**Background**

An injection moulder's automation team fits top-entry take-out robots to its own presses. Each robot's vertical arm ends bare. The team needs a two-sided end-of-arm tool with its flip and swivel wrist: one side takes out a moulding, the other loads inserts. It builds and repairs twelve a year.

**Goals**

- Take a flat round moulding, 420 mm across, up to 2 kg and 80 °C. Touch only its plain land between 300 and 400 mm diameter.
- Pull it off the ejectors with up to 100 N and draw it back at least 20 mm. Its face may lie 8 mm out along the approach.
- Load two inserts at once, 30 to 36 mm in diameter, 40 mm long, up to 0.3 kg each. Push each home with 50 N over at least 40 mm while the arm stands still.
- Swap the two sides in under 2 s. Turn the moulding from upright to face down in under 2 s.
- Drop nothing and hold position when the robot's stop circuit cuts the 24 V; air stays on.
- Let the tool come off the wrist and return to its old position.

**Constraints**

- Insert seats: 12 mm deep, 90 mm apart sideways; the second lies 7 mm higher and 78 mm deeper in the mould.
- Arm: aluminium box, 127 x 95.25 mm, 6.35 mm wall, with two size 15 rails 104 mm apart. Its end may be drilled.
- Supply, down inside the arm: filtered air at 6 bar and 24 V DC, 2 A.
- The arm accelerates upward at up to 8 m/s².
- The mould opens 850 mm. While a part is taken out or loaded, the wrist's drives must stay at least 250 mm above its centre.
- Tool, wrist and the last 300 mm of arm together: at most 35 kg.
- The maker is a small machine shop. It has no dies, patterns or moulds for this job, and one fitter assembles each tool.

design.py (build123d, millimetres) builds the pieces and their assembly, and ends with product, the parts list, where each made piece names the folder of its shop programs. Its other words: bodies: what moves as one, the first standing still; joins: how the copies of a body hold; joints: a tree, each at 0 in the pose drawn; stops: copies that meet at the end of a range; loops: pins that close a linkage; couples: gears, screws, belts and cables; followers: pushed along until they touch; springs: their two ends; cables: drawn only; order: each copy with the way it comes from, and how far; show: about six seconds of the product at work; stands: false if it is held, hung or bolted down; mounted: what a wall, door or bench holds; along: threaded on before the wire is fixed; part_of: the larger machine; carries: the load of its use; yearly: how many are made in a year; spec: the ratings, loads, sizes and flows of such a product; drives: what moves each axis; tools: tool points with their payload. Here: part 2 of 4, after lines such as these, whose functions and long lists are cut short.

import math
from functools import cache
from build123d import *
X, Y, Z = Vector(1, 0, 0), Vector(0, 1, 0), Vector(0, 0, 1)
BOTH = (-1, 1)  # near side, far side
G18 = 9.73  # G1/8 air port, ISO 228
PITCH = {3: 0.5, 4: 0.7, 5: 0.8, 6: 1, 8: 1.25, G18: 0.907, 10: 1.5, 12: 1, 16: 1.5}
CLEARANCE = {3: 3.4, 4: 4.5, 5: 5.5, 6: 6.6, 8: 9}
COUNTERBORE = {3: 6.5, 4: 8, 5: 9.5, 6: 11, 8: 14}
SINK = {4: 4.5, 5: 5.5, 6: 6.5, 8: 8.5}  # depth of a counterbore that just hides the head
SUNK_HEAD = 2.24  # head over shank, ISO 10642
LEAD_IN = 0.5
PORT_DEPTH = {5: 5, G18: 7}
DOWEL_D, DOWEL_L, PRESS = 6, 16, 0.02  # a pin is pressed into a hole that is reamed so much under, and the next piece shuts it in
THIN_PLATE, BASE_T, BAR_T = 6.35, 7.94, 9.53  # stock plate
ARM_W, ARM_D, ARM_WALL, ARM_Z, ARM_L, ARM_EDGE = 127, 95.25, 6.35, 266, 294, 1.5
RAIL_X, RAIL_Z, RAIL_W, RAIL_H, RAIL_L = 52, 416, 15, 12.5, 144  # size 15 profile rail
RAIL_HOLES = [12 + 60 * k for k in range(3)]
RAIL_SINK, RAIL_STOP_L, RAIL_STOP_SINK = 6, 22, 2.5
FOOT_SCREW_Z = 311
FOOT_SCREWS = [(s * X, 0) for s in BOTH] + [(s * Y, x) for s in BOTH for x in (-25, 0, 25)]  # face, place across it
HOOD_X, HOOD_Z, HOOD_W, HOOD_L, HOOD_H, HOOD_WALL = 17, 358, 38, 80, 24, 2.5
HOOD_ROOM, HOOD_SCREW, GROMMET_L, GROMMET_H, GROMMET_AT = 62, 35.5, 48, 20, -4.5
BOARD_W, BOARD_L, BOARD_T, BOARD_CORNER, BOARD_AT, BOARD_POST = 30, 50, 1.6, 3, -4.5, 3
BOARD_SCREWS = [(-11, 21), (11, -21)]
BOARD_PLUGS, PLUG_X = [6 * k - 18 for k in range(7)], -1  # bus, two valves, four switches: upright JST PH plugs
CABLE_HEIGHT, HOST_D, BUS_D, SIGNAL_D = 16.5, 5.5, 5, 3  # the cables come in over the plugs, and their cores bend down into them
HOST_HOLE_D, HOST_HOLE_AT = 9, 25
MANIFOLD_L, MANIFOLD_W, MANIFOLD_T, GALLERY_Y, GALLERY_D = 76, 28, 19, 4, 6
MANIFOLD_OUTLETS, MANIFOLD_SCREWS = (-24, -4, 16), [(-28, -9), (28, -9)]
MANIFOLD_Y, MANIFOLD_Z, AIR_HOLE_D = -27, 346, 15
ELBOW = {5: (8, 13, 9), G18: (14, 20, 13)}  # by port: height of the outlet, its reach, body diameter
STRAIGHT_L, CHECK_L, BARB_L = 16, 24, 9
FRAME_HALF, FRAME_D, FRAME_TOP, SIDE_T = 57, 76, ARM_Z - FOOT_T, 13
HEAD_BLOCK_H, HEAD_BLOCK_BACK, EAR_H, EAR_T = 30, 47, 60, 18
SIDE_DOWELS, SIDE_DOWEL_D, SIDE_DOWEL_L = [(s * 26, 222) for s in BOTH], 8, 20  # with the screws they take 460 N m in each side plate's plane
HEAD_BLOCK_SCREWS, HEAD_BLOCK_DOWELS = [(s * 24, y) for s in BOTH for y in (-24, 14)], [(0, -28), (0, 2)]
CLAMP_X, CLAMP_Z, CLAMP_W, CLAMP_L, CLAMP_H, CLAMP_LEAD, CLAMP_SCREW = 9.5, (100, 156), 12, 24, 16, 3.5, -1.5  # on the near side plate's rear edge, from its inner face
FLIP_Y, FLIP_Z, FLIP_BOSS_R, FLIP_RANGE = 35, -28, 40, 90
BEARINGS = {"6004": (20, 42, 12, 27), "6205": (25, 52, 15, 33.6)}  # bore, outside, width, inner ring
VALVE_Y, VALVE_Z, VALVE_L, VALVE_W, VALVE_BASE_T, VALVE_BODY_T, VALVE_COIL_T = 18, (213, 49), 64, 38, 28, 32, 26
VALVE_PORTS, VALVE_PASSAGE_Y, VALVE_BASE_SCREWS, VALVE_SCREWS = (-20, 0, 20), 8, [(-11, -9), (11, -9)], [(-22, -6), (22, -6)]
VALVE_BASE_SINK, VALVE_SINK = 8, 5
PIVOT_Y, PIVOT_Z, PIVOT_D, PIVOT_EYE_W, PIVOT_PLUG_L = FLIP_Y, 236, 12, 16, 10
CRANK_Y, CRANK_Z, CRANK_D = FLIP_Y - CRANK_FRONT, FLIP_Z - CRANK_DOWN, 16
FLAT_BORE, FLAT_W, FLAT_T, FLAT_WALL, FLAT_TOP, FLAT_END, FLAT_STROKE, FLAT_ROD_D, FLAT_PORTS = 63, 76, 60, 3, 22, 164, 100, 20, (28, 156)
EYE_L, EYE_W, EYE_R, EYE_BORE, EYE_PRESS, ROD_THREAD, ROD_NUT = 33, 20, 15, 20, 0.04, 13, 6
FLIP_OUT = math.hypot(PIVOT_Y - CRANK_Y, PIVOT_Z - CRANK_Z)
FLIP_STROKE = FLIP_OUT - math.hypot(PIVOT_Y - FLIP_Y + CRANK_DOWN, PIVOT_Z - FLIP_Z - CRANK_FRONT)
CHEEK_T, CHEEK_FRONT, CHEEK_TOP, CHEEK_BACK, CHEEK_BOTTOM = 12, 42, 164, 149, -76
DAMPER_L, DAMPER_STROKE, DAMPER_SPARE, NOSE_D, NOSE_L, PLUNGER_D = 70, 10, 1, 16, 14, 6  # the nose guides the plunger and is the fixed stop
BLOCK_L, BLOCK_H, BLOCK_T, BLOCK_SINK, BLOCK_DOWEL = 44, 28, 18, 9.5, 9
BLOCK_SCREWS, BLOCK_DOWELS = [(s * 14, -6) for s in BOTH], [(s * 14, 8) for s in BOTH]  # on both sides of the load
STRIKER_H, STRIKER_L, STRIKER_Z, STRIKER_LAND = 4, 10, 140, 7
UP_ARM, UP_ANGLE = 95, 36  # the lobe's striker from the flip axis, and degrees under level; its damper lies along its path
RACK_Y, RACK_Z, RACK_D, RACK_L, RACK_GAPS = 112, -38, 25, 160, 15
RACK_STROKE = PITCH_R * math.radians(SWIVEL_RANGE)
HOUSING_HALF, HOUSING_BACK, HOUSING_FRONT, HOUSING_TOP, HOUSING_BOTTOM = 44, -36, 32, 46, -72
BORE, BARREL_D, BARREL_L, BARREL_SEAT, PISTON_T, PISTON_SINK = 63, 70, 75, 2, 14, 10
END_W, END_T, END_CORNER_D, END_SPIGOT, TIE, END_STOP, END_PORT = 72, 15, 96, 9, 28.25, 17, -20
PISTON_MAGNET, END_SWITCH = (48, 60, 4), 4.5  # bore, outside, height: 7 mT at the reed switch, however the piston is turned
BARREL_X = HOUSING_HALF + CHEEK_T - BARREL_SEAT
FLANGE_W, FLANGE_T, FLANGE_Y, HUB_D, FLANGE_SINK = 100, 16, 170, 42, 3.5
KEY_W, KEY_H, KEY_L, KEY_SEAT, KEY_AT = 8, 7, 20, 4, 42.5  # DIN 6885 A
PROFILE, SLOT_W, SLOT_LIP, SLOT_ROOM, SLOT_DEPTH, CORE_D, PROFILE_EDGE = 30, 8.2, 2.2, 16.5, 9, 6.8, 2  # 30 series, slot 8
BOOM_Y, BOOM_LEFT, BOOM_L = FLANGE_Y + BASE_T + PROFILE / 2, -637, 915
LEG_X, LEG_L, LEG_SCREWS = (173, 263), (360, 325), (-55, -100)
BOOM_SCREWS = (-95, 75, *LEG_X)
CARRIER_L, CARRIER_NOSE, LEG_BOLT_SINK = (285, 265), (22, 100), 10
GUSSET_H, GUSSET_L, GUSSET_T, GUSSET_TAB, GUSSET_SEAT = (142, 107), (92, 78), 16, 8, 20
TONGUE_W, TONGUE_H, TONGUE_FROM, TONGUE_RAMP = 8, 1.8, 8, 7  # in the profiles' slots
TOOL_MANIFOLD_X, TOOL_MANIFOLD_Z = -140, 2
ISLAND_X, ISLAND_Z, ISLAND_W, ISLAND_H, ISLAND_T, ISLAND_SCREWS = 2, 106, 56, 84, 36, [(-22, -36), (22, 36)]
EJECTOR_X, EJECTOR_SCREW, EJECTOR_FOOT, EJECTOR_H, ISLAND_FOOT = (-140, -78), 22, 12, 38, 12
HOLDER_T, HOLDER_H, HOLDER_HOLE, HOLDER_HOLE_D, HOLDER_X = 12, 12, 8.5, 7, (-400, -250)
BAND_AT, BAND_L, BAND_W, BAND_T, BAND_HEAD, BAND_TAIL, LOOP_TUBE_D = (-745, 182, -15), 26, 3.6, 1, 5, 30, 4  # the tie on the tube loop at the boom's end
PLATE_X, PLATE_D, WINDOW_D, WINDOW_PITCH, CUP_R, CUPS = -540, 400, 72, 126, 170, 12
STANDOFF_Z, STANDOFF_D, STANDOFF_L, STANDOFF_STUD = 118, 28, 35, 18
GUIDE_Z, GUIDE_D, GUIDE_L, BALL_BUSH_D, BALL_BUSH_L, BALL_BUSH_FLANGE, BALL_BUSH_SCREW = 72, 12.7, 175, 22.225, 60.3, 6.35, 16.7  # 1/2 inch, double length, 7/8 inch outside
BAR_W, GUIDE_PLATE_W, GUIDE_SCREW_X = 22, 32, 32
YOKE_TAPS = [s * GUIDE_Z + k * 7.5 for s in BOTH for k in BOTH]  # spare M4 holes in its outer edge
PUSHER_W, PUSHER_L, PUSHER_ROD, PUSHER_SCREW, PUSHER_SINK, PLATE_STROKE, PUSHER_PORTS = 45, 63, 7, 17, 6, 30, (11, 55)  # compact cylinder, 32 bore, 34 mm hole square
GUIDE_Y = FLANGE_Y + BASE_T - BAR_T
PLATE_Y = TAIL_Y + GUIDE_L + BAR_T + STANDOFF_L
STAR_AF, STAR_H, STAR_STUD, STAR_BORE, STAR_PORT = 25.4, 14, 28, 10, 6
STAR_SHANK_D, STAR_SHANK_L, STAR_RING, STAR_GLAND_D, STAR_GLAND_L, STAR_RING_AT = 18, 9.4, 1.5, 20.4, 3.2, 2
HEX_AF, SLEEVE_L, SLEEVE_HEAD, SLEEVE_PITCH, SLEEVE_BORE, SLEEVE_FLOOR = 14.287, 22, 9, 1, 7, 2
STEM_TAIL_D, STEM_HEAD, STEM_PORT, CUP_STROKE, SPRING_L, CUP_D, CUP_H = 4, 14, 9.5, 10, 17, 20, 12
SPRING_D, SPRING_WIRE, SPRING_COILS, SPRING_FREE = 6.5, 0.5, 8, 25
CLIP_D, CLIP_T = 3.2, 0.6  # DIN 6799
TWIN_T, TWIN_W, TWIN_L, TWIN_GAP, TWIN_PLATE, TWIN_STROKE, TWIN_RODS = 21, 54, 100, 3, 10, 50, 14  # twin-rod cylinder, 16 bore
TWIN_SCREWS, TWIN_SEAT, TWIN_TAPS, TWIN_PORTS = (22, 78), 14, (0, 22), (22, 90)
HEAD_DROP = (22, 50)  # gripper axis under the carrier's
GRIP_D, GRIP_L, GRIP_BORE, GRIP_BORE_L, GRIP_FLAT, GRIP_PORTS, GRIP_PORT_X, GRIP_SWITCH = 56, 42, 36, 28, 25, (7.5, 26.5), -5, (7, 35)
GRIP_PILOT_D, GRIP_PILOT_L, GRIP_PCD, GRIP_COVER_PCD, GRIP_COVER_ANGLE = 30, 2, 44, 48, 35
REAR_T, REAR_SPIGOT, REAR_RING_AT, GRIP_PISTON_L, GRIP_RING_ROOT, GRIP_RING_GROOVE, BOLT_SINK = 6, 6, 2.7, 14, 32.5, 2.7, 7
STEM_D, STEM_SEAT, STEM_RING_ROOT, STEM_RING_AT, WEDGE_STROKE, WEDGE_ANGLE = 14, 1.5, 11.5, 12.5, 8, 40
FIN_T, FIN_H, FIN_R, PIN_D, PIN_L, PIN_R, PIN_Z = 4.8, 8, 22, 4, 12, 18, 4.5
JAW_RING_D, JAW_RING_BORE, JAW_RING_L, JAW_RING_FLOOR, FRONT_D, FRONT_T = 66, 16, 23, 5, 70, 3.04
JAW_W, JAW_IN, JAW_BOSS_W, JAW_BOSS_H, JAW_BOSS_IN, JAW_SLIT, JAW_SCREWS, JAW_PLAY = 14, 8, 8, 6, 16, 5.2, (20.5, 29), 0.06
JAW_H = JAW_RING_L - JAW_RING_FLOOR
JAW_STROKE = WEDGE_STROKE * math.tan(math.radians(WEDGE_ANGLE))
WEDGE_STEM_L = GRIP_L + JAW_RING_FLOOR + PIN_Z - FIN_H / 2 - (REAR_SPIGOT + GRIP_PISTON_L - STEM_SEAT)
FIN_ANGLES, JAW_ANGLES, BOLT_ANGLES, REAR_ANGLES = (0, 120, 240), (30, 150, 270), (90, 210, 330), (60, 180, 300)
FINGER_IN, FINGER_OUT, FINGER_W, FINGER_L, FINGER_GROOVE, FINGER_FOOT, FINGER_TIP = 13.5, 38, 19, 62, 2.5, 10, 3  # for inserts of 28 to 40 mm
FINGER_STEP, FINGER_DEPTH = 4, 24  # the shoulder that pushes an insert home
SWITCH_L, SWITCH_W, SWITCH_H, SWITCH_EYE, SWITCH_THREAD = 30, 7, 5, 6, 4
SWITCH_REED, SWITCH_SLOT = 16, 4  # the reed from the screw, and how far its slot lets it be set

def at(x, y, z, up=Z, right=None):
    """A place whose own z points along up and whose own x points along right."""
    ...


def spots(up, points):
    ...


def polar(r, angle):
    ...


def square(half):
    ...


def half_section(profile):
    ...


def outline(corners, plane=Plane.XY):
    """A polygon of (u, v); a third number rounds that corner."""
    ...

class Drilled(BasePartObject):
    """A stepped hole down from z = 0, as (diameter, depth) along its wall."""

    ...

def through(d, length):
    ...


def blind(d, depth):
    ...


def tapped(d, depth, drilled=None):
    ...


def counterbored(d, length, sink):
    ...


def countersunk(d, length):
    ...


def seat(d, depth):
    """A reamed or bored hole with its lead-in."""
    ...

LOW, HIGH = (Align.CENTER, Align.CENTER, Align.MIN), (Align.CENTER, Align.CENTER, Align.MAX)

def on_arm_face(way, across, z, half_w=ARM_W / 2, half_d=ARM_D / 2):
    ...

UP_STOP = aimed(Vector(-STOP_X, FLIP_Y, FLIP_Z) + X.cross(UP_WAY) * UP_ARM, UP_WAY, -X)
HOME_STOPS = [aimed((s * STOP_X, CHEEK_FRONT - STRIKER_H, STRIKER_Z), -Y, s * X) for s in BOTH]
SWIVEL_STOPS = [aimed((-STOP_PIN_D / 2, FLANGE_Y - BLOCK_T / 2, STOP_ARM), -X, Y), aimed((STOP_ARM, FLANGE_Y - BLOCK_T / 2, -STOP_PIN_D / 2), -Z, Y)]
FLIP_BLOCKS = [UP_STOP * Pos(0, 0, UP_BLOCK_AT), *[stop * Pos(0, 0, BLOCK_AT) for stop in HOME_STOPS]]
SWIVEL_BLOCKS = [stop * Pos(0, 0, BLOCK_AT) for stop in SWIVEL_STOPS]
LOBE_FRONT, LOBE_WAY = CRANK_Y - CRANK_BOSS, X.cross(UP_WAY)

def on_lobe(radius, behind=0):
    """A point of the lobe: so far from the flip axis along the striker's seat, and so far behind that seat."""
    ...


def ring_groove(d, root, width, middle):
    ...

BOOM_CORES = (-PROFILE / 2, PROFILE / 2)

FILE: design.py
def gusset(height, length):
    with BuildPart() as plate:
        extrude(outline([(0, 0, 1), (length, 0, 1), (length, GUSSET_TAB, 1), (length - GUSSET_SEAT, GUSSET_TAB, 4), (GUSSET_TAB, height - GUSSET_SEAT, 4), (GUSSET_TAB, height, 1), (0, height, 1)]), GUSSET_T, Z)
        tongue = lambda end: [(TONGUE_FROM, 0), (TONGUE_FROM + TONGUE_RAMP, -TONGUE_H), (end - GUSSET_SEAT - TONGUE_RAMP, -TONGUE_H), (end - GUSSET_SEAT, 0)]
        for edge in (tongue(length), [(v, u) for u, v in tongue(height)]):
            extrude(outline(edge, Plane.XY.offset((GUSSET_T - TONGUE_W) / 2)), TONGUE_W, Z)
        with Locations(at(GUSSET_TAB, height - GUSSET_TAB, GUSSET_T / 2, X), at(length - GUSSET_TAB, GUSSET_TAB, GUSSET_T / 2, Y)):
            through(CLEARANCE[5], GUSSET_TAB)
    return plate.part


@cache
def make_near_gusset():
    return gusset(GUSSET_H[0], GUSSET_L[0])


@cache
def make_far_gusset():
    return gusset(GUSSET_H[1], GUSSET_L[1])


@cache
def make_tube_holder():
    with BuildPart() as holder:
        with BuildSketch():
            add(outline([(-PROFILE / 2, 0), (PROFILE / 2, 0), (PROFILE / 2, HOLDER_H, 4), (-PROFILE / 2, HOLDER_H, 4)]))
            with Locations(*[(s * HOLDER_HOLE, HOLDER_H / 2) for s in BOTH]):
                Circle(HOLDER_HOLE_D / 2, mode=Mode.SUBTRACT)
        extrude(amount=HOLDER_T)
        with spots(Y, [(0, HOLDER_H, HOLDER_T / 2)]):
            through(CLEARANCE[4], HOLDER_H)
    return holder.part


# ---------------------------------------------------------------- suction plate


GUIDE_SCREWS = [(s * GUIDE_SCREW_X, z) for s in BOTH for z in BOOM_CORES]


@cache
def make_guide_plate():
    wide, narrow, end = GUIDE_SCREW_X + 10, GUIDE_PLATE_W / 2, GUIDE_Z + BALL_BUSH_SCREW + 8
    half = [(wide, -PROFILE, 4), (wide, PROFILE, 4), (narrow, PROFILE + 10, 6), (narrow, end, 12), (-narrow, end, 12), (-narrow, PROFILE + 10, 6)]
    with BuildPart() as plate:
        extrude(outline(half + [(-x, -y, r) for x, y, r in half]), BAR_T, Z)
        with Locations(*[(0, s * GUIDE_Z, BAR_T) for s in BOTH]):
            seat(BALL_BUSH_D, BAR_T)
        with Locations(*[(0, s * GUIDE_Z + k * BALL_BUSH_SCREW, BAR_T) for s in BOTH for k in BOTH]):
            through(4, BAR_T)
        with Locations(*[(x, y, BAR_T) for x, y in square(PUSHER_SCREW)]):
            through(5, BAR_T)
        with Locations(*[(x, y, BAR_T) for x, y in GUIDE_SCREWS]):
            through(CLEARANCE[6], BAR_T)
    return plate.part


def rod_bar(length, holes):
    with BuildPart() as bar:
        with BuildSketch():
            RectangleRounded(BAR_W, length, 5)
        extrude(amount=BAR_T)
        for d, y in holes + [(CLEARANCE[6], s * GUIDE_Z) for s in BOTH]:
            with Locations((0, y, BAR_T)):
                through(d, BAR_T)
    return bar.part


@cache
def make_tail_bar():
    return rod_bar(2 * GUIDE_Z + 28, [(CLEARANCE[8], 0)])


@cache
def make_yoke():
    with BuildPart() as yoke:
        add(rod_bar(2 * STANDOFF_Z + 40, [(12.3, s * STANDOFF_Z) for s in BOTH]))
        with spots(-X, [(-BAR_W / 2, y, BAR_T / 2) for y in YOKE_TAPS]):
            tapped(4, 6)
    return yoke.part


GUIDE_ROD = [(0, 0), (GUIDE_D, 0, LEAD_IN), (GUIDE_D, GUIDE_L, LEAD_IN), (0, GUIDE_L)]


@cache
def make_guide_rod():
    with BuildPart() as rod:
        revolve(half_section(GUIDE_ROD), Axis.Z)
        with Locations(at(0, 0, 0, -Z), at(0, 0, GUIDE_L)):
            tapped(6, 12)
    return rod.part


def stud(d, pitch, length):
    """A male thread down from a shoulder at z = 0, with its chamfer and relief."""
    root = d - 1.5 * pitch
    return [(d, -length, 0.75 * pitch), (d, -2 * pitch), (root, -2 * pitch), (root, 0)]


STANDOFF = [(0, -STANDOFF_STUD), *stud(12, PITCH[12], STANDOFF_STUD), (STANDOFF_D, 0, LEAD_IN), (STANDOFF_D, STANDOFF_L, LEAD_IN), (0, STANDOFF_L)]
STANDOFF_THREAD = 24


@cache
def make_standoff():
    with BuildPart() as post:
        revolve(half_section(STANDOFF), Axis.Z)
        with Locations((0, 0, STANDOFF_L)):
            tapped(16, STANDOFF_THREAD)
            seat(STAR_GLAND_D, STAR_GLAND_L)  # the round plate closes this gland
        with spots(-Z, [(0, 0, -STANDOFF_STUD)]):  # the vacuum passes through it
            tapped(5, PORT_DEPTH[5], STANDOFF_STUD + STANDOFF_L - STANDOFF_THREAD)
    return post.part


@cache
def make_round_plate():
    with BuildPart() as plate:
        with BuildSketch():
            Circle(PLATE_D / 2)
            with GridLocations(WINDOW_PITCH, WINDOW_PITCH, 2, 2):
                Circle(WINDOW_D / 2, mode=Mode.SUBTRACT)
            with PolarLocations(CUP_R, CUPS):
                Circle(10.2 / 2, mode=Mode.SUBTRACT)
            with PolarLocations(STANDOFF_Z, 2, 90):
                Circle(STAR_SHANK_D / 2 + 0.15, mode=Mode.SUBTRACT)
        extrude(amount=THIN_PLATE)
    return plate.part


def hexagon(flats, bore=0):
    with BuildSketch() as section:
        RegularPolygon(flats / 2, 6, major_radius=False)
        if bore:
            Circle(bore / 2, mode=Mode.SUBTRACT)
    return section.sketch


def corners(flats):
    return flats / math.cos(math.pi / 6) + 0.1


STAR_ANGLES = range(30, 360, 60)
CUP_MANIFOLD = [(0, -STAR_STUD), *[(d, z - STAR_SHANK_L, *edge) for d, z, *edge in stud(16, PITCH[16], STAR_STUD - STAR_SHANK_L)], (STAR_SHANK_D, -STAR_SHANK_L, 0.3), (STAR_SHANK_D, 0),
                (corners(STAR_AF), 0), (corners(STAR_AF), STAR_H, 1.5), (0, STAR_H)]


@cache
def make_cup_manifold():
    with BuildPart() as star:
        revolve(half_section(CUP_MANIFOLD), Axis.Z)
        extrude(hexagon(STAR_AF), STAR_STUD, both=True, mode=Mode.INTERSECT)
        with spots(-Z, [(0, 0, -STAR_STUD)]):
            blind(STAR_BORE, STAR_STUD + STAR_PORT + 2.5)
        with Locations(*[at(*polar(STAR_AF / 2, a), STAR_PORT, Vector(*polar(1, a)), Z) for a in STAR_ANGLES]):
            tapped(5, PORT_DEPTH[5], STAR_AF / 2 - 4)
    return star.part


SLEEVE_HOLE = STEM_TAIL_D + 0.3  # the bore alone guides the stem, so a knock does not bend its tail
CUP_SLEEVE = [(SLEEVE_HOLE, -SLEEVE_L), *stud(10, SLEEVE_PITCH, SLEEVE_L)[:2], (8.7, -2), (8.7, 0), (corners(HEX_AF), 0), (corners(HEX_AF), SLEEVE_HEAD, 1), (SLEEVE_BORE, SLEEVE_HEAD, 0.3),
              (SLEEVE_BORE, SLEEVE_FLOOR - SLEEVE_L), (SLEEVE_HOLE, SLEEVE_FLOOR - SLEEVE_L)]


@cache
def make_cup_sleeve():  # only its nut and tail stand behind the plate
    with BuildPart() as sleeve:
        revolve(half_section(CUP_SLEEVE), Axis.Z)
        extrude(hexagon(HEX_AF), SLEEVE_L, both=True, mode=Mode.INTERSECT)
    return sleeve.part


STEM_SHOULDER, STEM_NECK = SLEEVE_FLOOR - SLEEVE_L + SPRING_L, SLEEVE_HEAD + CUP_STROKE
STEM_FACE, STEM_END = STEM_NECK + STEM_HEAD, -SLEEVE_L - 2.5
CUP_STEM = [(0, STEM_END), (STEM_TAIL_D, STEM_END, 0.3), *ring_groove(STEM_TAIL_D, CLIP_D, CLIP_T + 0.1, -SLEEVE_L - CLIP_T / 2 + 0.05), (STEM_TAIL_D, STEM_SHOULDER), (SLEEVE_BORE - 0.06, STEM_SHOULDER, 0.3),
            (SLEEVE_BORE - 0.06, STEM_NECK), (corners(HEX_AF), STEM_NECK, 1), (corners(HEX_AF), STEM_FACE, 1), (0, STEM_FACE)]


@cache
def make_cup_stem():
    with BuildPart() as stem:
        revolve(half_section(CUP_STEM), Axis.Z)
        extrude(hexagon(HEX_AF), STEM_FACE, both=True, mode=Mode.INTERSECT)
        with Locations((0, 0, STEM_FACE)):
            tapped(5, PORT_DEPTH[5], STEM_PORT + 1)
        with spots(Y, [(0, HEX_AF / 2, STEM_FACE - STEM_PORT)]):
            tapped(5, PORT_DEPTH[5] - 0.5, HEX_AF / 2 - 0.5)
    return stem.part


@cache
def make_cup_spring():
    with BuildPart() as spring:  # the coil's envelope
        Cylinder(SPRING_D / 2, SPRING_L, align=LOW)
        Cylinder(SPRING_D / 2 - SPRING_WIRE, SPRING_L, align=LOW, mode=Mode.SUBTRACT)
    return spring.part


# ---------------------------------------------------------------- heads


TWIN_OFFSET = (PROFILE + TWIN_T) / 2
BOLT_SPOTS = [polar(GRIP_PCD / 2, a) for a in BOLT_ANGLES]
REAR_SPOTS = [polar(GRIP_PCD / 2, a) for a in REAR_ANGLES]
FRONT_SPOTS = [polar(GRIP_COVER_PCD / 2, a + s * GRIP_COVER_ANGLE) for a in JAW_ANGLES for s in BOTH]


def head_adapter(drop):
    r, out, top = GRIP_D / 2, TWIN_OFFSET + TWIN_T / 2, drop + TWIN_W / 2 + 3
    with BuildPart() as plate:
        extrude(outline([(r, -r, r - 1), (-out, -r, r - 1), (-out, top, 5), (TWIN_T - out, top, 10), (r, r / 2, r - 1)]), BAR_T, Z)
        with Locations(*[(x, y, BAR_T) for x, y in BOLT_SPOTS]):
            through(4, BAR_T)
        with Locations(*[(-TWIN_OFFSET, drop + y, BAR_T) for y in TWIN_TAPS]):
            countersunk(5, BAR_T)
    return plate.part


@cache
def make_near_adapter():
    return head_adapter(HEAD_DROP[0])


@cache
def make_far_adapter():
    return head_adapter(HEAD_DROP[1])


REAR_COVER = [(0, 0), (GRIP_D, 0, LEAD_IN), (GRIP_D, REAR_T), (GRIP_BORE - 0.06, REAR_T), *ring_groove(GRIP_BORE - 0.06, GRIP_RING_ROOT, GRIP_RING_GROOVE, REAR_T + REAR_RING_AT),
              (GRIP_BORE - 0.06, REAR_T + REAR_SPIGOT, LEAD_IN), (0, REAR_T + REAR_SPIGOT)]


@cache
def make_rear_cover():
    with BuildPart() as cover:
        revolve(half_section(REAR_COVER), Axis.Z)
        with spots(-Z, [(x, y, 0) for x, y in BOLT_SPOTS]):
            through(CLEARANCE[4], REAR_T)
        with spots(-Z, [(x, y, 0) for x, y in REAR_SPOTS]):
            countersunk(3, REAR_T)
    return cover.part


GRIPPER_BARREL = [(GRIP_BORE, 0, 1), (GRIP_D, 0, LEAD_IN), (GRIP_D, GRIP_L), (GRIP_PILOT_D - 0.05, GRIP_L), (GRIP_PILOT_D - 0.05, GRIP_L + GRIP_PILOT_L, 0.3), (STEM_D, GRIP_L + GRIP_PILOT_L, 1),
                  (STEM_D, GRIP_BORE_L), (GRIP_BORE, GRIP_BORE_L)]


@cache
def make_gripper_barrel():
    with BuildPart() as barrel:
        revolve(half_section(GRIPPER_BARREL), Axis.Z)
        with Locations((0, -GRIP_FLAT, 0)):
            Box(GRIP_D, GRIP_D, GRIP_L, align=(Align.CENTER, Align.MAX, Align.MIN), mode=Mode.SUBTRACT)
        with Locations(*[(x, y, GRIP_L) for x, y in BOLT_SPOTS]):
            through(CLEARANCE[4], GRIP_L)
        with Locations(*[(x, y, GRIP_L) for x, y in FRONT_SPOTS]):
            tapped(3, 5)
        with spots(-Z, [(x, y, 0) for x, y in REAR_SPOTS]):
            tapped(3, 5)
        with spots(-Y, [(GRIP_PORT_X, -GRIP_FLAT, z) for z in GRIP_PORTS]):
            tapped(5, PORT_DEPTH[5] - 0.5, 6)
            through(2.5, 12)
        with spots(-Y, [(GRIP_SWITCH[0], -GRIP_FLAT, GRIP_SWITCH[1])]):
            tapped(3, 5)
    return barrel.part


GRIP_PISTON_D, GRIP_PISTON_SINK, GRIP_PISTON_BOSS = GRIP_BORE - 0.1, 6.5, 3.3
GRIP_MAGNET = (16, 25, 3)  # bore, outside, height: 4.7 mT at the reed switch with the jaws open, 1.5 mT with them shut
GRIPPER_PISTON = [(CLEARANCE[5], GRIP_PISTON_SINK), (10.5, GRIP_PISTON_SINK), (10.5, 0), (GRIP_MAGNET[0] - 0.1, 0, 0.3), (GRIP_MAGNET[0] - 0.1, GRIP_PISTON_BOSS), (GRIP_PISTON_D, GRIP_PISTON_BOSS, 0.3),
                  *ring_groove(GRIP_PISTON_D, GRIP_RING_ROOT, GRIP_RING_GROOVE, GRIP_PISTON_L / 2),
                  (GRIP_PISTON_D, GRIP_PISTON_L - 3, 0.3), (27, GRIP_PISTON_L - 3), (27, GRIP_PISTON_L), (STEM_D, GRIP_PISTON_L), (STEM_D, GRIP_PISTON_L - STEM_SEAT), (CLEARANCE[5], GRIP_PISTON_L - STEM_SEAT)]


@cache
def make_gripper_piston():
    with BuildPart() as piston:
        revolve(half_section(GRIPPER_PISTON), Axis.Z)
    return piston.part


WEDGE_D = 2 * FIN_R + 1
WEDGE = [(0, -WEDGE_STEM_L), (STEM_D - 0.05, -WEDGE_STEM_L, LEAD_IN), *ring_groove(STEM_D - 0.05, STEM_RING_ROOT, 2, STEM_RING_AT - WEDGE_STEM_L), (STEM_D - 0.05, 0), (WEDGE_D, 0), (WEDGE_D, FIN_H), (0, FIN_H)]


@cache
def make_wedge_plunger():
    with BuildPart() as wedge:
        revolve(half_section(WEDGE), Axis.Z)
        with BuildSketch(Plane.XY.offset(-WEDGE_STEM_L)) as star:
            Circle(STEM_D / 2 + 0.2)
            with PolarLocations(FIN_R / 2, 3):
                Rectangle(FIN_R, FIN_T)
            fillet([v for v in star.vertices() if math.hypot(v.X, v.Y) < STEM_D], 2.5)
        extrude(amount=WEDGE_STEM_L + FIN_H, mode=Mode.INTERSECT)
        with Locations(*[Rot(0, 0, a) * at(PIN_R, FIN_T / 2, FIN_H / 2, Y) for a in FIN_ANGLES]):
            through(PIN_D - PRESS, FIN_T)
        with spots(-Z, [(0, 0, -WEDGE_STEM_L)]):
            tapped(5, 11)
    return wedge.part


JAW_RING = [(JAW_RING_BORE, GRIP_PILOT_L + 0.2), (GRIP_PILOT_D, GRIP_PILOT_L + 0.2), (GRIP_PILOT_D, 0, 0.3), (JAW_RING_D, 0, 1), (JAW_RING_D, JAW_RING_L), (JAW_RING_BORE, JAW_RING_L)]


@cache
def make_jaw_ring():
    with BuildPart() as ring:
        revolve(half_section(JAW_RING), Axis.Z)
        with BuildSketch(Plane.XY.offset(JAW_RING_FLOOR)):
            with PolarLocations(JAW_RING_D / 2, 3, JAW_ANGLES[0]):
                Rectangle(JAW_RING_D, JAW_W)
        extrude(amount=JAW_H, mode=Mode.SUBTRACT)
        with Locations(*[(x, y, JAW_RING_L) for x, y in BOLT_SPOTS]):
            counterbored(4, JAW_RING_L, BOLT_SINK)
        with Locations(*[(x, y, JAW_RING_L) for x, y in FRONT_SPOTS]):
            through(CLEARANCE[3], JAW_RING_L)
    return ring.part


@cache
def make_front_cover():
    with BuildPart() as cover:
        with BuildSketch():
            Circle(FRONT_D / 2)
            with PolarLocations(JAW_BOSS_IN - 1 + FRONT_D / 2, 3, JAW_ANGLES[0]):
                RectangleRounded(FRONT_D, JAW_BOSS_W + 0.6, 1, mode=Mode.SUBTRACT)
            with Locations(*BOLT_SPOTS):
                Circle(COUNTERBORE[4] / 2, mode=Mode.SUBTRACT)
        extrude(amount=FRONT_T)
        with Locations(*[(x, y, FRONT_T) for x, y in FRONT_SPOTS]):
            countersunk(3, FRONT_T)
    return cover.part


JAW_TOP, JAW_SLIT_H = JAW_H - JAW_PLAY + JAW_BOSS_H, JAW_H - 1


@cache
def make_master_jaw(stock=0):
    """stock: what is left on its four sliding faces until it is hard."""
    out, width = JAW_RING_D / 2, JAW_W - JAW_PLAY
    along = (Align.MIN, Align.CENTER, Align.MIN)
    with BuildPart() as jaw:
        with Locations((JAW_IN, 0, -stock)):
            Box(out - JAW_IN, width + 2 * stock, JAW_H - JAW_PLAY + 2 * stock, align=along)
        with Locations((JAW_BOSS_IN, 0, 0)):
            Box(out - JAW_BOSS_IN, JAW_BOSS_W, JAW_TOP, align=along)
        with BuildSketch():  # slit for the plunger's fin
            SlotCenterToCenter(2 * FIN_R + 1, JAW_SLIT)
        extrude(amount=JAW_SLIT_H, both=True, mode=Mode.SUBTRACT)
        with BuildSketch(Plane.XZ):  # wedge slot
            with Locations((PIN_R - JAW_STROKE / 2, PIN_Z + WEDGE_STROKE / 2)):
                SlotCenterToCenter(math.hypot(JAW_STROKE, WEDGE_STROKE) + 0.6, PIN_D + JAW_PLAY, 90 + WEDGE_ANGLE)
        extrude(amount=JAW_W, both=True, mode=Mode.SUBTRACT)
        with Locations((JAW_SCREWS[0], 0, JAW_TOP)):
            through(3, JAW_BOSS_H + 1)
        with Locations((JAW_SCREWS[1], 0, JAW_TOP)):
            tapped(3, 6)
    return jaw.part


@cache
def make_finger():
    with BuildPart() as finger:
        half = FINGER_W / 2
        for inner, length in ((FINGER_IN, FINGER_L), (FINGER_IN - FINGER_STEP, FINGER_L - FINGER_DEPTH)):
            extrude(outline([(inner, -half, 4), (FINGER_OUT, -half, 8), (FINGER_OUT, half, 8), (inner, half, 4)]), length, Z)
        chamfer(finger.faces().sort_by(Axis.Z)[-1].edges(), FINGER_TIP)
        Box(3 * FINGER_OUT, JAW_BOSS_W + 0.1, FINGER_GROOVE, align=LOW, mode=Mode.SUBTRACT)
        with Locations(*[(x, 0, FINGER_L) for x in JAW_SCREWS]):
            Drilled((6, 0), (6, FINGER_L - FINGER_FOOT), (CLEARANCE[3], FINGER_L - FINGER_FOOT), (CLEARANCE[3], FINGER_L))
    return finger.part


# ---------------------------------------------------------------- bought pieces

HEADS = {"ISO4762": {3: (5.5, 3), 4: (7, 4), 5: (8.5, 5), 6: (10, 6), 8: (13, 8)}, "ISO7380": {3: (5.7, 1.65), 6: (10.5, 3.3), 8: (14, 4.4), 10: (17.5, 5.5)}}


@cache
def make_screw(kind, d, length):
    tip = [(0, -length), (d, -length, d / 10)]
    if kind == "ISO4762":
        head, top = HEADS[kind][d]
        profile = tip + [(d, 0), (head, 0), (head, top, d / 12), (0, top)]
    elif kind == "ISO7380":
        head, top = HEADS[kind][d]
        profile = tip + [(d, 0), (head, 0), (head, top * 0.15), (head * 0.9, top * 0.45), (head * 0.7, top * 0.8), (head * 0.45, top), (0, top)]
    elif kind == "ISO10642":
        top, profile = 0, tip + [(d, (1 - SUNK_HEAD) * d / 2), (SUNK_HEAD * d, 0), (0, 0)]
    else:
        top, profile = 0, tip + [(d, 0), (0, 0)]
    with BuildPart() as screw:
        revolve(half_section(profile), Axis.Z)
        if kind == "ISO4017":
            extrude(hexagon(10), STRIKER_H)
        else:
            extrude(Pos(0, 0, top) * hexagon(d * (0.8 if kind == "ISO4762" else 0.55)), -d * 0.42, mode=Mode.SUBTRACT)
    return screw.part


@cache
def make_ring(bore, outside, height):
    with BuildPart() as ring:
        Cylinder(outside / 2, height, align=LOW)
        Cylinder(bore / 2, height, align=LOW, mode=Mode.SUBTRACT)
    return ring.part


@cache
def make_nut(d, flats, height):
    with BuildPart() as nut:
        revolve(half_section([(d, 0), (corners(flats), 0, flats / 16), (corners(flats), height, flats / 16), (d, height)]), Axis.Z)
        extrude(hexagon(flats), height, mode=Mode.INTERSECT)
    return nut.part


@cache
def make_pin(d, length, lead=0.1):
    with BuildPart() as pin:
        revolve(half_section([(0, 0), (d, 0, d * lead), (d, length, d * lead), (0, length)]), Axis.Z)
    return pin.part


@cache
def make_o_ring(bore, cord):
    with BuildPart() as ring:
        Torus((bore + cord) / 2, cord / 2)
    return ring.part


def make_inner_ring(name):
    bore, outside, width, inner = BEARINGS[name]
    return make_ring(bore, inner, width)


def make_outer_ring(name):
    bore, outside, width, inner = BEARINGS[name]
    return make_ring(inner + 0.6, outside, width)


@cache
def make_e_clip():
    with BuildPart() as clip:
        with BuildSketch():
            Circle(3.5)
            Circle(CLIP_D / 2, mode=Mode.SUBTRACT)
            Polygon((0, -1.3), (4, -1.7), (4, 1.7), (0, 1.3), align=None, mode=Mode.SUBTRACT)
        extrude(amount=CLIP_T)
    return clip.part


@cache
def make_key():
    with BuildPart() as key:
        with BuildSketch():
            SlotOverall(KEY_L, KEY_W)
        extrude(amount=KEY_H)
    return key.part


NUT_TOP, NUT_BOTTOM = -0.7, -7.4


@cache
def make_slot_nut(d):
    side = [(3.9, NUT_TOP), (3.9, -SLOT_LIP), (7.8, -SLOT_LIP), (7.8, -4.8), (5.2, NUT_BOTTOM)]
    with BuildPart() as nut:
        extrude(outline(side + [(-y, z) for y, z in side[::-1]], Plane.YZ), 8, both=True)
        through(d, SLOT_DEPTH)
    return nut.part


@cache
def make_profile_cap():
    with BuildPart() as cap:
        with BuildSketch():
            RectangleRounded(PROFILE, PROFILE, PROFILE_EDGE)
        extrude(amount=4)
        revolve(half_section([(0, -12), *[(d, z - k) for k in (8, 4, 0) for d, z in ((CORE_D - 0.6, -4), (CORE_D + 0.08, -2), (CORE_D + 0.08, -1), (CORE_D - 0.6, -1))], (CORE_D - 0.6, 0), (0, 0)]), Axis.Z)
    return cap.part


@cache
def make_rail():
    side = [(RAIL_W / 2, 0), (RAIL_W / 2, 5), (RAIL_W / 2 - 2, 6.5), (RAIL_W / 2 - 2, 8.5), (RAIL_W / 2, 10), (RAIL_W / 2, RAIL_H - 1), (RAIL_W / 2 - 1, RAIL_H)]
    with BuildPart() as rail:
        extrude(outline(side + [(-x, z) for x, z in side[::-1]], Plane.XZ), RAIL_L, Y)
        with Locations(*[(0, y, RAIL_H) for y in RAIL_HOLES]):
            counterbored(4, RAIL_H, RAIL_SINK)
    return rail.part


@cache
def make_grommet():
    with BuildPart() as grommet:
        Box(HOOD_WALL, GROMMET_L, GROMMET_H, align=LOW)
        with Locations(*[(s * (HOOD_WALL + 1) / 2, 0, 0) for s in BOTH]):
            Box(1, GROMMET_L + 3, GROMMET_H + 1.5, align=LOW)
        with BuildSketch(Plane.YZ):
            for k, y in enumerate(BOARD_PLUGS):  # each hole grips its cable
                with Locations((y + BOARD_AT - GROMMET_AT, CABLE_HEIGHT)):
                    Circle((SIGNAL_D if k else BUS_D) / 2)
        extrude(amount=2 * HOOD_WALL, both=True, mode=Mode.SUBTRACT)
    return grommet.part


@cache
def make_wall_grommet():
    lip = HOST_HOLE_D + 1.4
    with BuildPart() as grommet:
        revolve(half_section([(HOST_D, -ARM_WALL - 1), (lip, -ARM_WALL - 1), (lip, -ARM_WALL), (HOST_HOLE_D, -ARM_WALL), (HOST_HOLE_D, 0), (lip, 0), (lip, 1), (HOST_D, 1)]), Axis.Z)
    return grommet.part


@cache
def make_cable_clamp():
    with BuildPart() as clamp:
        with BuildSketch():
            RectangleRounded(CLAMP_W, CLAMP_L, 2)
        extrude(amount=CLAMP_H)
        with spots(Y, [(CLAMP_LEAD, CLAMP_L / 2, CLAMP_H / 2)]):
            through(SIGNAL_D, CLAMP_L)
        with Locations((CLAMP_SCREW, 0, CLAMP_H)):
            counterbored(3, CLAMP_H, 2)
    return clamp.part


@cache
def make_cable_tie():
    with BuildPart() as tie:
        with BuildSketch():
            SlotOverall(BAND_L + 2 * BAND_T, LOOP_TUBE_D + 2 * BAND_T)
            with Locations((-(BAND_L + BAND_HEAD) / 2, 0)):
                Rectangle(BAND_HEAD, BAND_HEAD)
                Rectangle(BAND_TAIL, BAND_T, rotation=135, align=(Align.MIN, Align.CENTER))
            SlotOverall(BAND_L, LOOP_TUBE_D, mode=Mode.SUBTRACT)
        extrude(amount=BAND_W / 2, both=True)
    return tie.part


PORT_THREAD = {5: 4, G18: 6}


@cache
def make_elbow(port, tube, knob=0):
    """A push-in elbow; with a knob it holds a one-way throttle."""
    high, reach, body = ELBOW[port]
    with BuildPart() as elbow:
        Cylinder(port / 2, PORT_THREAD[port], align=HIGH)
        extrude(hexagon(body), 3.5)
        Cylinder(body / 2 - 0.2, high + body / 2 + 0.5, align=LOW)
        if knob:
            revolve(half_section([(0, high), (body + 3, high + body / 2 + 1), (body + 3, high + body / 2 + knob, 2), (0, high + body / 2 + knob)]), Axis.Z)
        with spots(X, [(0, 0, high)]):
            Cylinder(body / 2 - 0.6, reach, align=LOW)
        with spots(X, [(reach, 0, high)]):
            Drilled((tube + 0.1, 0), (tube + 0.1, reach - 5), (tube - 2, reach - 5), (tube - 2, reach))
        with spots(-Z, [(0, 0, -PORT_THREAD[port])]):
            through(tube - 1.6, PORT_THREAD[port] + high + 1.5)
    return elbow.part


@cache
def make_straight(tube, length=STRAIGHT_L):
    with BuildPart() as fitting:
        revolve(half_section([(5, -PORT_THREAD[G18]), (G18, -PORT_THREAD[G18], LEAD_IN), (G18, 0), (12.5, 0), (12.5, length, 1), (tube + 0.1, length), (tube + 0.1, length - 10), (5, length - 10)]), Axis.Z)
        extrude(hexagon(13, 10), 6)
    return fitting.part


@cache
def make_barb():
    with BuildPart() as barb:
        revolve(half_section([(1.8, -PORT_THREAD[5]), (5, -PORT_THREAD[5], 0.4), (5, 0), (6.5, 0), (6.5, 3), (2.8, 3), (2.8, 6), (3.4, 6), (2.5, BARB_L), (1.8, BARB_L)]), Axis.Z)
        extrude(hexagon(7, 4), 3)
    return barb.part


@cache
def make_cup():
    with BuildPart() as cup:
        revolve(half_section([(2.5, -PORT_THREAD[5]), (5, -PORT_THREAD[5], 0.4), (5, 0), (10, 0), (10, 6), (CUP_D, CUP_H - 0.5), (CUP_D, CUP_H), (CUP_D - 2, CUP_H), (8, 7.5), (2.5, 7.5)]), Axis.Z)
    return cup.part


@cache
def make_switch():
    with BuildPart() as switch:
        with BuildSketch():
            with Locations((SWITCH_L / 2 - SWITCH_EYE, 0)):
                RectangleRounded(SWITCH_L, SWITCH_W, 1.5)
            SlotCenterToCenter(SWITCH_SLOT, CLEARANCE[3], mode=Mode.SUBTRACT)
        extrude(amount=SWITCH_H)
    return switch.part


DAMPER_BORE, DAMPER_PISTON = 8, 3


@cache
def make_damper_body():
    floor = NOSE_L + DAMPER_STROKE + DAMPER_PISTON + DAMPER_SPARE
    with BuildPart() as body:
        revolve(half_section([(PLUNGER_D + 0.1, 0), (NOSE_D, 0, LEAD_IN), (NOSE_D, NOSE_L), (12, NOSE_L), (12, DAMPER_L, LEAD_IN), (0, DAMPER_L), (0, floor), (DAMPER_BORE + 0.1, floor),
                              (DAMPER_BORE + 0.1, NOSE_L), (PLUNGER_D + 0.1, NOSE_L)]), Axis.Z)
    return body.part


@cache
def make_damper_plunger():
    """Drawn as it stands at the stop, flush with the nose."""
    piston = NOSE_L + DAMPER_STROKE
    with BuildPart() as plunger:
        revolve(half_section([(0, 0), (PLUNGER_D, 0, LEAD_IN), (PLUNGER_D, piston), (DAMPER_BORE, piston), (DAMPER_BORE, piston + DAMPER_PISTON), (0, piston + DAMPER_PISTON)]), Axis.Z)
    return plunger.part


FLAT_PISTON, FLAT_ROOM_TOP = 14, 34
FLAT_PAD = 3  # a raised seat under the front switch keeps its thread out of the bore
FLAT_ENDS = [-FLAT_ROOM_TOP - (FLAT_PISTON + FLAT_STROKE + s * FLIP_STROKE) / 2 for s in BOTH]  # the piston's middle, flipped and at home
FLAT_SWITCHES = [at(0, -FLAT_T / 2 - FLAT_PAD, FLAT_ENDS[0] - SWITCH_REED, -Y, Z),  # raised to the piston's end of stroke
                 at(22, FLAT_T / 2, FLAT_ENDS[1] - SWITCH_REED, Y, Z)]

@cache
def make_flip_cylinder():
    with BuildPart() as body:
        with BuildSketch(Plane.XY.offset(-FLAT_END)):
            RectangleRounded(FLAT_W, FLAT_T, 5)
            with Locations(*[(s * 27, -FLAT_T / 2) for s in BOTH]):
                Rectangle(4, 4, mode=Mode.SUBTRACT)
        extrude(amount=FLAT_END - FLAT_TOP)
        with BuildSketch(Plane.YZ):
            Circle(11)
            Rectangle(22, FLAT_TOP, align=(Align.CENTER, Align.MAX))
            Circle(PIVOT_D / 2 + 0.025, mode=Mode.SUBTRACT)
        extrude(amount=PIVOT_EYE_W / 2, both=True)
        with BuildSketch(Plane(FLAT_SWITCHES[0])):
            with Locations((SWITCH_L / 2 - SWITCH_EYE, 0)):
                RectangleRounded(SWITCH_L, SWITCH_W, 1.5)
        extrude(amount=-FLAT_PAD)
        with BuildSketch(Plane.XY.offset(-FLAT_ROOM_TOP)):
            SlotOverall(FLAT_W - 2 * FLAT_WALL, FLAT_T - 2 * FLAT_WALL)
        extrude(amount=-FLAT_STROKE - FLAT_PISTON, mode=Mode.SUBTRACT)
        with spots(-Z, [(0, 0, -FLAT_END)]):
            through(FLAT_ROD_D + 0.06, FLAT_END - FLAT_STROKE)
        with spots(Y, [(0, FLAT_T / 2, -z) for z in FLAT_PORTS]):
            through(G18, PORT_DEPTH[G18])
        with Locations(*FLAT_SWITCHES):
            through(3, SWITCH_THREAD)
    return body.part


@cache
def make_flip_rod():
    """As it stands at the outer end of its travel, from the cylinder's pivot."""
    top, shoulder = FLAT_ENDS[1] + FLAT_PISTON / 2, EYE_L + ROD_NUT - FLIP_OUT
    with BuildPart() as rod:
        with BuildSketch(Plane.XY.offset(top)):
            SlotOverall(FLAT_W - 2 * FLAT_WALL - 0.1, FLAT_T - 2 * FLAT_WALL - 0.1)
        extrude(amount=-FLAT_PISTON)
        end = shoulder - ROD_NUT - ROD_THREAD
        revolve(half_section([(0, end), (12, end, LEAD_IN), (12, shoulder), (FLAT_ROD_D, shoulder, LEAD_IN), (FLAT_ROD_D, top - 1), (0, top - 1)]), Axis.Z)
    return rod.part


COIL_SPOTS = [(-8, 22), (8, 19)]


@cache
def make_valve_body():
    with BuildPart() as body:
        with BuildSketch():
            RectangleRounded(VALVE_L - 6, VALVE_W - 4, 3)
        extrude(amount=VALVE_BODY_T)
        for s in BOTH:  # coil plugs and exhaust silencers
            with spots(s * X, [(s * (VALVE_L / 2 - 3), y, z) for y, z in COIL_SPOTS]):
                Cylinder(5.5, 13, align=LOW)
        with spots(-Y, [(x, 2 - VALVE_W / 2, VALVE_BODY_T / 2) for x in (-18, 0, 18)]):
            Cylinder(5.5, 4, align=LOW)
        with Locations(*[(x, y, VALVE_BODY_T) for x, y in VALVE_SCREWS]):
            counterbored(4, VALVE_BODY_T, VALVE_SINK)
    return body.part


@cache
def make_valve_pilot():
    with BuildPart() as pilot:
        with BuildSketch():
            RectangleRounded(VALVE_L, VALVE_W, 3)
        extrude(amount=VALVE_COIL_T)
        with Locations(*[(0, s * VALVE_W / 2, z) for s in BOTH for z in (8, 17)]):
            Box(VALVE_L, 4, 3.5, mode=Mode.SUBTRACT)
        with Locations(*[(x, y, VALVE_COIL_T) for x, y in VALVE_SCREWS]):
            through(COUNTERBORE[4], VALVE_COIL_T)
    return pilot.part


ISLAND_ROWS = [-24 + 12 * k for k in range(5)]
ISLAND_PORTS = [at(x, y, ISLAND_T) for y in ISLAND_ROWS for x in (-10, 10)]
ISLAND_SUPPLY = at(0, 6 - ISLAND_H / 2, ISLAND_FOOT)
ISLAND_SOCKETS = [at(s * ISLAND_W / 2, y, 6, s * X) for s in BOTH for y in ISLAND_ROWS]


@cache
def make_valve_island():
    with BuildPart() as island:
        Box(ISLAND_W, ISLAND_H, ISLAND_FOOT, align=LOW)
        with Locations(*[(0, y, ISLAND_FOOT) for y in ISLAND_ROWS]):
            Box(ISLAND_W, 11, ISLAND_T - ISLAND_FOOT, align=LOW)
        with Locations((0, ISLAND_H / 2 - 6, 0)):
            Box(ISLAND_W - 26, 12, ISLAND_T - 6, align=LOW)
        with Locations(*ISLAND_PORTS, *ISLAND_SOCKETS):
            through(4.1, 8)
        with Locations(ISLAND_SUPPLY):
            through(6.1, 8)
        with Locations(*[(-x, y, ISLAND_FOOT) for x, y in ISLAND_SCREWS]):
            through(CLEARANCE[4], ISLAND_FOOT)
    return island.part


@cache
def make_bus_plug():
    with BuildPart() as plug:
        revolve(half_section([(0, 0), (18, 0), (18, 9, 1), (15, 9), (15, 12), (22, 12, 1), (22, 30, 3), (0, 30)]), Axis.Z)
    return plug.part


EJECTOR_PORTS = [at(-8, -11, 19, -Y), at(0, 11, 7, Y)]  # air in, vacuum out


@cache
def make_ejector():
    with BuildPart() as ejector:
        with BuildSketch():
            RectangleRounded(2 * EJECTOR_SCREW + 11, 22, 3)
        extrude(amount=EJECTOR_FOOT)
        Box(32, 22, EJECTOR_H - 14, align=LOW)
        with Locations((8, 0, 0)):  # vacuum switch
            Box(16, 20, EJECTOR_H + 4, align=LOW)
        with Locations((-8, 0, 0)):  # silencer
            Cylinder(7.5, EJECTOR_H, align=LOW)
        with Locations(*EJECTOR_PORTS):
            through(6.1, 8)
        with Locations(*[(s * EJECTOR_SCREW, 0, EJECTOR_FOOT) for s in BOTH]):
            through(CLEARANCE[4], EJECTOR_FOOT)
    return ejector.part


@cache
def make_ball_bush():
    with BuildPart() as bush:
        with BuildSketch():
            SlotOverall(2 * BALL_BUSH_SCREW + 12, BALL_BUSH_D + 4)
        extrude(amount=BALL_BUSH_FLANGE)
        Cylinder(BALL_BUSH_D / 2 - 0.01, BALL_BUSH_L - BALL_BUSH_FLANGE, align=HIGH)
        with Locations((0, 0, BALL_BUSH_FLANGE)):
            through(GUIDE_D + 0.04, BALL_BUSH_L)
        with Locations(*[(s * BALL_BUSH_SCREW, 0, BALL_BUSH_FLANGE) for s in BOTH]):
            through(CLEARANCE[4], BALL_BUSH_FLANGE)
    return bush.part


PUSHER_SWITCH = at(0, PUSHER_W / 2, 9 + PLATE_STROKE - SWITCH_REED, Y, Z)  # reports the plate drawn back


@cache
def make_plate_cylinder():
    with BuildPart() as body:
        with BuildSketch():
            RectangleRounded(PUSHER_W, PUSHER_W, 4)
            with Locations(*[(x, -PUSHER_W / 2) for x in (-8, 8)], *[(PUSHER_W / 2, y) for y in (-8, 8)]):
                Circle(2, mode=Mode.SUBTRACT)
        extrude(amount=PUSHER_L)
        with Locations((0, 0, 5)):
            Cylinder(16, PLATE_STROKE + 8, align=LOW, mode=Mode.SUBTRACT)
        with Locations((0, 0, PUSHER_L)):
            through(16.06, PUSHER_L / 2)
        with Locations(*[(x, y, PUSHER_L) for x, y in square(PUSHER_SCREW)]):
            counterbored(5, PUSHER_L, PUSHER_SINK)
        with spots(-X, [(-PUSHER_W / 2, 0, z) for z in PUSHER_PORTS]):
            through(5, PORT_DEPTH[5])
        with Locations(PUSHER_SWITCH):
            through(3, SWITCH_THREAD)
    return body.part


@cache
def make_plate_rod():
    with BuildPart() as rod:
        revolve(half_section([(0, 5), (31.9, 5), (31.9, 13), (16, 13), (16, PUSHER_L + PUSHER_ROD, LEAD_IN), (0, PUSHER_L + PUSHER_ROD)]), Axis.Z)
        with Locations((0, 0, PUSHER_L + PUSHER_ROD)):
            tapped(8, 13)
    return rod.part


TWIN_ROOM, TWIN_PISTON = 26, 10
TWIN_SWITCH = at(0, -TWIN_W / 2, SWITCH_REED - TWIN_ROOM - TWIN_STROKE - TWIN_PISTON / 2, -Y, -Z)  # reports the head drawn back


@cache
def make_head_cylinder():
    with BuildPart() as body:
        with BuildSketch():
            RectangleRounded(TWIN_T, TWIN_W, 2)
            with Locations(*[(s * TWIN_T / 2, k * 23) for s in BOTH for k in BOTH]):
                Circle(1.5, mode=Mode.SUBTRACT)
        extrude(amount=-TWIN_L)
        with Locations(*[(0, s * TWIN_RODS, 0) for s in BOTH]):
            Drilled((8.05, 0), (8.05, TWIN_ROOM), (16, TWIN_ROOM), (16, TWIN_ROOM + TWIN_STROKE + TWIN_PISTON))
        with spots(-X, [(-TWIN_T / 2, 0, -z) for z in TWIN_SCREWS]):
            counterbored(4, TWIN_T, TWIN_T - TWIN_SEAT)
        with spots(Y, [(0, TWIN_W / 2, -z) for z in TWIN_PORTS]):
            through(5, PORT_DEPTH[5] - 0.5)
        with Locations(TWIN_SWITCH):
            through(3, SWITCH_THREAD)
    return body.part


@cache
def make_head_rods():
    back = -TWIN_ROOM - TWIN_STROKE - TWIN_PISTON
    with BuildPart() as rods:
        with BuildSketch(Plane.XY.offset(TWIN_GAP)):
            RectangleRounded(TWIN_T - 1, TWIN_W, 2)
        extrude(amount=TWIN_PLATE)
        with Locations(*[(0, s * TWIN_RODS, back) for s in BOTH]):
            Cylinder(4, TWIN_GAP - back, align=LOW)
            Cylinder(7.95, TWIN_PISTON, align=LOW)
        with Locations(*[(0, y, TWIN_GAP + TWIN_PLATE) for y in TWIN_TAPS]):
            through(5, TWIN_PLATE)
    return rods.part


# ---------------------------------------------------------------- where each copy sits

FRONT, SIDE_OUT = -ARM_D / 2, FRAME_HALF + SIDE_T
HOOD = at(HOOD_X, FRONT, HOOD_Z, -Y)
MANIFOLDS = [at(ARM_W / 2, MANIFOLD_Y, MANIFOLD_Z, X, Z), at(TOOL_MANIFOLD_X, FLANGE_Y, TOOL_MANIFOLD_Z, -Y, -Z)]
VALVES = [at(-SIDE_OUT, VALVE_Y, z, -X, Z) for z in VALVE_Z]
FLIP_WAY = Vector(0, PIVOT_Y - CRANK_Y, PIVOT_Z - CRANK_Z).normalized()
CYLINDER = at(0, PIVOT_Y, PIVOT_Z, FLIP_WAY)
PINION = at(0, RACK_Y, 0, Y, Z)
FLIP_ENDS = [at(0, FLIP_Y, FLIP_Z, s * X) for s in BOTH]
RACK_ENDS = [at(0, RACK_Y, RACK_Z, s * X, s * Y) for s in BOTH]
PISTONS = [end * Pos(0, 0, RACK_L / 2 - s * RACK_STROKE / 2) for s, end in zip(BOTH, RACK_ENDS)]
END_CAPS = [end * Pos(0, 0, BARREL_X + BARREL_L) for end in RACK_ENDS]
PISTON_END = RACK_L / 2 + RACK_STROKE / 2 + PISTON_T - BARREL_X - BARREL_L  # from the cap's inner face
STRIKER_X = HOUSING_HALF + CHEEK_T / 2
STRIKERS = [at(-STRIKER_X, CHEEK_FRONT, STRIKER_Z, -Y, Z), at(-STRIKER_X, *on_lobe(UP_ARM), LOBE_WAY), at(STRIKER_X, CHEEK_FRONT, STRIKER_Z, -Y, Z)]
BLOCKS = FLIP_BLOCKS + SWIVEL_BLOCKS
DAMPERS = [UP_STOP, HOME_STOPS[1], *SWIVEL_STOPS]
DAMPER_OUT = (DAMPER_STROKE, 0, 0, DAMPER_STROKE)
BAND = at(*BAND_AT, X, Y + Z)
CLAMPS = [at(-FRAME_HALF - CLAMP_X, FRAME_D / 2, z, Y, -X) for z in CLAMP_Z]
PUSHER = at(PLATE_X, GUIDE_Y, 0, -Y)
PLATE = at(PLATE_X, PLATE_Y + THIN_PLATE, 0, Y, -X)
STANDOFFS = [at(PLATE_X, PLATE_Y - STANDOFF_L, s * STANDOFF_Z, Y, -X) for s in BOTH]
STARS = [PLATE * Rot(0, 0, a) * Pos(0, STANDOFF_Z, 0) * Rot(0, 0, 30) for a in (0, 180)]
STEM_TURNS = (45, 20, 0, 110, 145, 90)  # each port looks along its tube
STEMS = [PLATE * Rot(0, 0, 360 / CUPS * (k + 1)) * Pos(CUP_R, 0, 0) * Rot(0, 0, STEM_TURNS[k % 6]) for k in range(CUPS)]
CARRIER_Z = [-PROFILE - length - PROFILE / 2 for length in LEG_L]
CARRIERS = [at(x, BOOM_Y + nose, z, Y, -X) for x, nose, z in zip(LEG_X, CARRIER_NOSE, CARRIER_Z)]
TWINS = [carrier * Pos(-TWIN_OFFSET, 0, -TWIN_GAP) for carrier in CARRIERS]
ADAPTERS = [carrier * Pos(0, -drop, TWIN_PLATE) for carrier, drop in zip(CARRIERS, HEAD_DROP)]
GRIPPERS = [adapter * Pos(0, 0, BAR_T + REAR_T) for adapter in ADAPTERS]
JAWS = [grip * Rot(0, 0, a) * Pos(0, 0, GRIP_L + JAW_RING_FLOOR) for grip in GRIPPERS for a in JAW_ANGLES]
WEDGES = [jaw * Pos(0, 0, PIN_Z - FIN_H / 2) for jaw in JAWS[::3]]
GUSSETS = [at(x + GUSSET_T / 2, BOOM_Y - PROFILE / 2, z + PROFILE / 2, -X, -Y) for x, z in zip(LEG_X, CARRIER_Z)]
ISLAND = at(ISLAND_X, FLANGE_Y + BASE_T, ISLAND_Z, Y, -X)
EJECTORS = [at(x, BOOM_Y, PROFILE) for x in EJECTOR_X]
HOLDERS = [at(x, BOOM_Y, PROFILE, Z, -X) for x in HOLDER_X] + [carrier * at(0, s * PROFILE / 2, HOLDER_T - length, s * Y, -Z) for s, carrier, length in zip(BOTH, CARRIERS, CARRIER_L)]
SWITCHES = ([CYLINDER * p for p in FLAT_SWITCHES] + [cap * at(0, END_W / 2, END_SWITCH, Y, -Z) for cap in END_CAPS] + [PUSHER * PUSHER_SWITCH] + [twin * TWIN_SWITCH for twin in TWINS]
            + [grip * at(GRIP_SWITCH[0], -GRIP_FLAT, GRIP_SWITCH[1], -Y, -Z) for grip in GRIPPERS])

# Slot nuts: z out of the profile's face, x toward the end that they are slid in from
BOOM_FACE = BOOM_Y - PROFILE / 2
BOOM_NUTS = [at(x, BOOM_FACE, z, -Y, X) for x in BOOM_SCREWS for z in BOOM_CORES]
GUIDE_NUTS = [at(PLATE_X + x, BOOM_FACE, z, -Y, -X) for x, z in GUIDE_SCREWS]
LEG_NUTS = [at(x, BOOM_FACE, z, -Y, Z) for x in LEG_X for z in LEG_SCREWS]
GUSSET_NUTS = [g * p for g, h, l in zip(GUSSETS, GUSSET_H, GUSSET_L) for p in (at(0, h - GUSSET_TAB, GUSSET_T / 2, X, -Y), at(l - GUSSET_TAB, 0, GUSSET_T / 2, Y, X))]
TWIN_NUTS = [twin * at(TWIN_T / 2, 0, -z, -X, Z) for twin in TWINS for z in TWIN_SCREWS]
EJECTOR_NUTS = [e * Pos(s * EJECTOR_SCREW, 0, 0) for e in EJECTORS for s in BOTH]


def lifted(places, height):
    return [p * Pos(0, 0, height) for p in places]


def spread(places, points, height=0, up=Z):
    return [p * at(x, y, height, up) for p in places for x, y in points]


def block_screws(blocks):
    return [block * at(x, BLOCK_SINK - BLOCK_T / 2, z, -Y) for block in blocks for x, z in BLOCK_SCREWS]


def sides(points, x):
    return [at(s * x, y, z, s * X) for s in BOTH for y, z in points]


places = {
    "Arm tube": [at(0, 0, ARM_Z)],
    "Arm foot": [at(0, 0, FRAME_TOP)],
    "Foot screw": [on_arm_face(way, across, FOOT_SCREW_Z) for way, across in FOOT_SCREWS],
    "Rail": [at(s * RAIL_X, FRONT, RAIL_Z, -Y) for s in BOTH],
    "Rail screw": [at(s * RAIL_X, FRONT - RAIL_H + RAIL_SINK, RAIL_Z + z, -Y) for s in BOTH for z in RAIL_HOLES],
    "Rail stop": [at(s * RAIL_X, FRONT, RAIL_Z - RAIL_STOP_L / 2, -Y) for s in BOTH],
    "Rail stop screw": [at(s * RAIL_X, FRONT - RAIL_H + RAIL_STOP_SINK, RAIL_Z - RAIL_STOP_L / 2, -Y) for s in BOTH],
    "Wall grommet": [HOOD * Pos(0, HOST_HOLE_AT, 0)],
    "Board spacer": spread([HOOD], [(x, BOARD_AT + y) for x, y in BOARD_SCREWS]),
    "Junction board": [HOOD * Pos(0, BOARD_AT, BOARD_POST)],
    "Board screw": spread([HOOD], [(x, BOARD_AT + y) for x, y in BOARD_SCREWS], BOARD_POST + BOARD_T),
    "Junction hood": [HOOD],
    "Grommet": [HOOD * Pos((HOOD_W - HOOD_WALL) / 2, GROMMET_AT, 0)],
    "Hood screw": spread([HOOD], [(0, s * HOOD_SCREW) for s in BOTH], HOOD_H),
    "Air manifold": MANIFOLDS,
    "Manifold screw": spread(MANIFOLDS, MANIFOLD_SCREWS, MANIFOLD_T - SINK[4]),
    "Supply elbow": [m * at(MANIFOLD_L / 2, GALLERY_Y, MANIFOLD_T / 2, X, way) for m, way in zip(MANIFOLDS, (-Z, Y))],
    "Arm fitting": spread(MANIFOLDS[:1], [(x, MANIFOLD_W / 2) for x in MANIFOLD_OUTLETS], MANIFOLD_T / 2, Y),
    "Tool fitting": spread(MANIFOLDS[1:], [(x, MANIFOLD_W / 2) for x in MANIFOLD_OUTLETS[:2]], MANIFOLD_T / 2, Y),
    "Check fitting": spread(MANIFOLDS[1:], [(x, MANIFOLD_W / 2) for x in MANIFOLD_OUTLETS[2:]], MANIFOLD_T / 2, Y),  # keeps the air in the valve island
    "Head block": [at(0, 0, FRAME_TOP - HEAD_BLOCK_H)],
    "Head block dowel": [at(x, y, FRAME_TOP - DOWEL_L / 2) for x, y in HEAD_BLOCK_DOWELS],
    "Side plate dowel": sides(SIDE_DOWELS, FRAME_HALF - SIDE_DOWEL_L / 2),
    "Head block screw": [at(x, y, FRAME_TOP - HEAD_BLOCK_H + SINK[8], -Z) for x, y in HEAD_BLOCK_SCREWS],
    "Pivot pin": [at(-FRAME_HALF, PIVOT_Y, PIVOT_Z, X)],
    "Pivot plug": [at(SIDE_OUT, PIVOT_Y, PIVOT_Z, X)],
    "Near side plate": [at(-FRAME_HALF, 0, 0)],
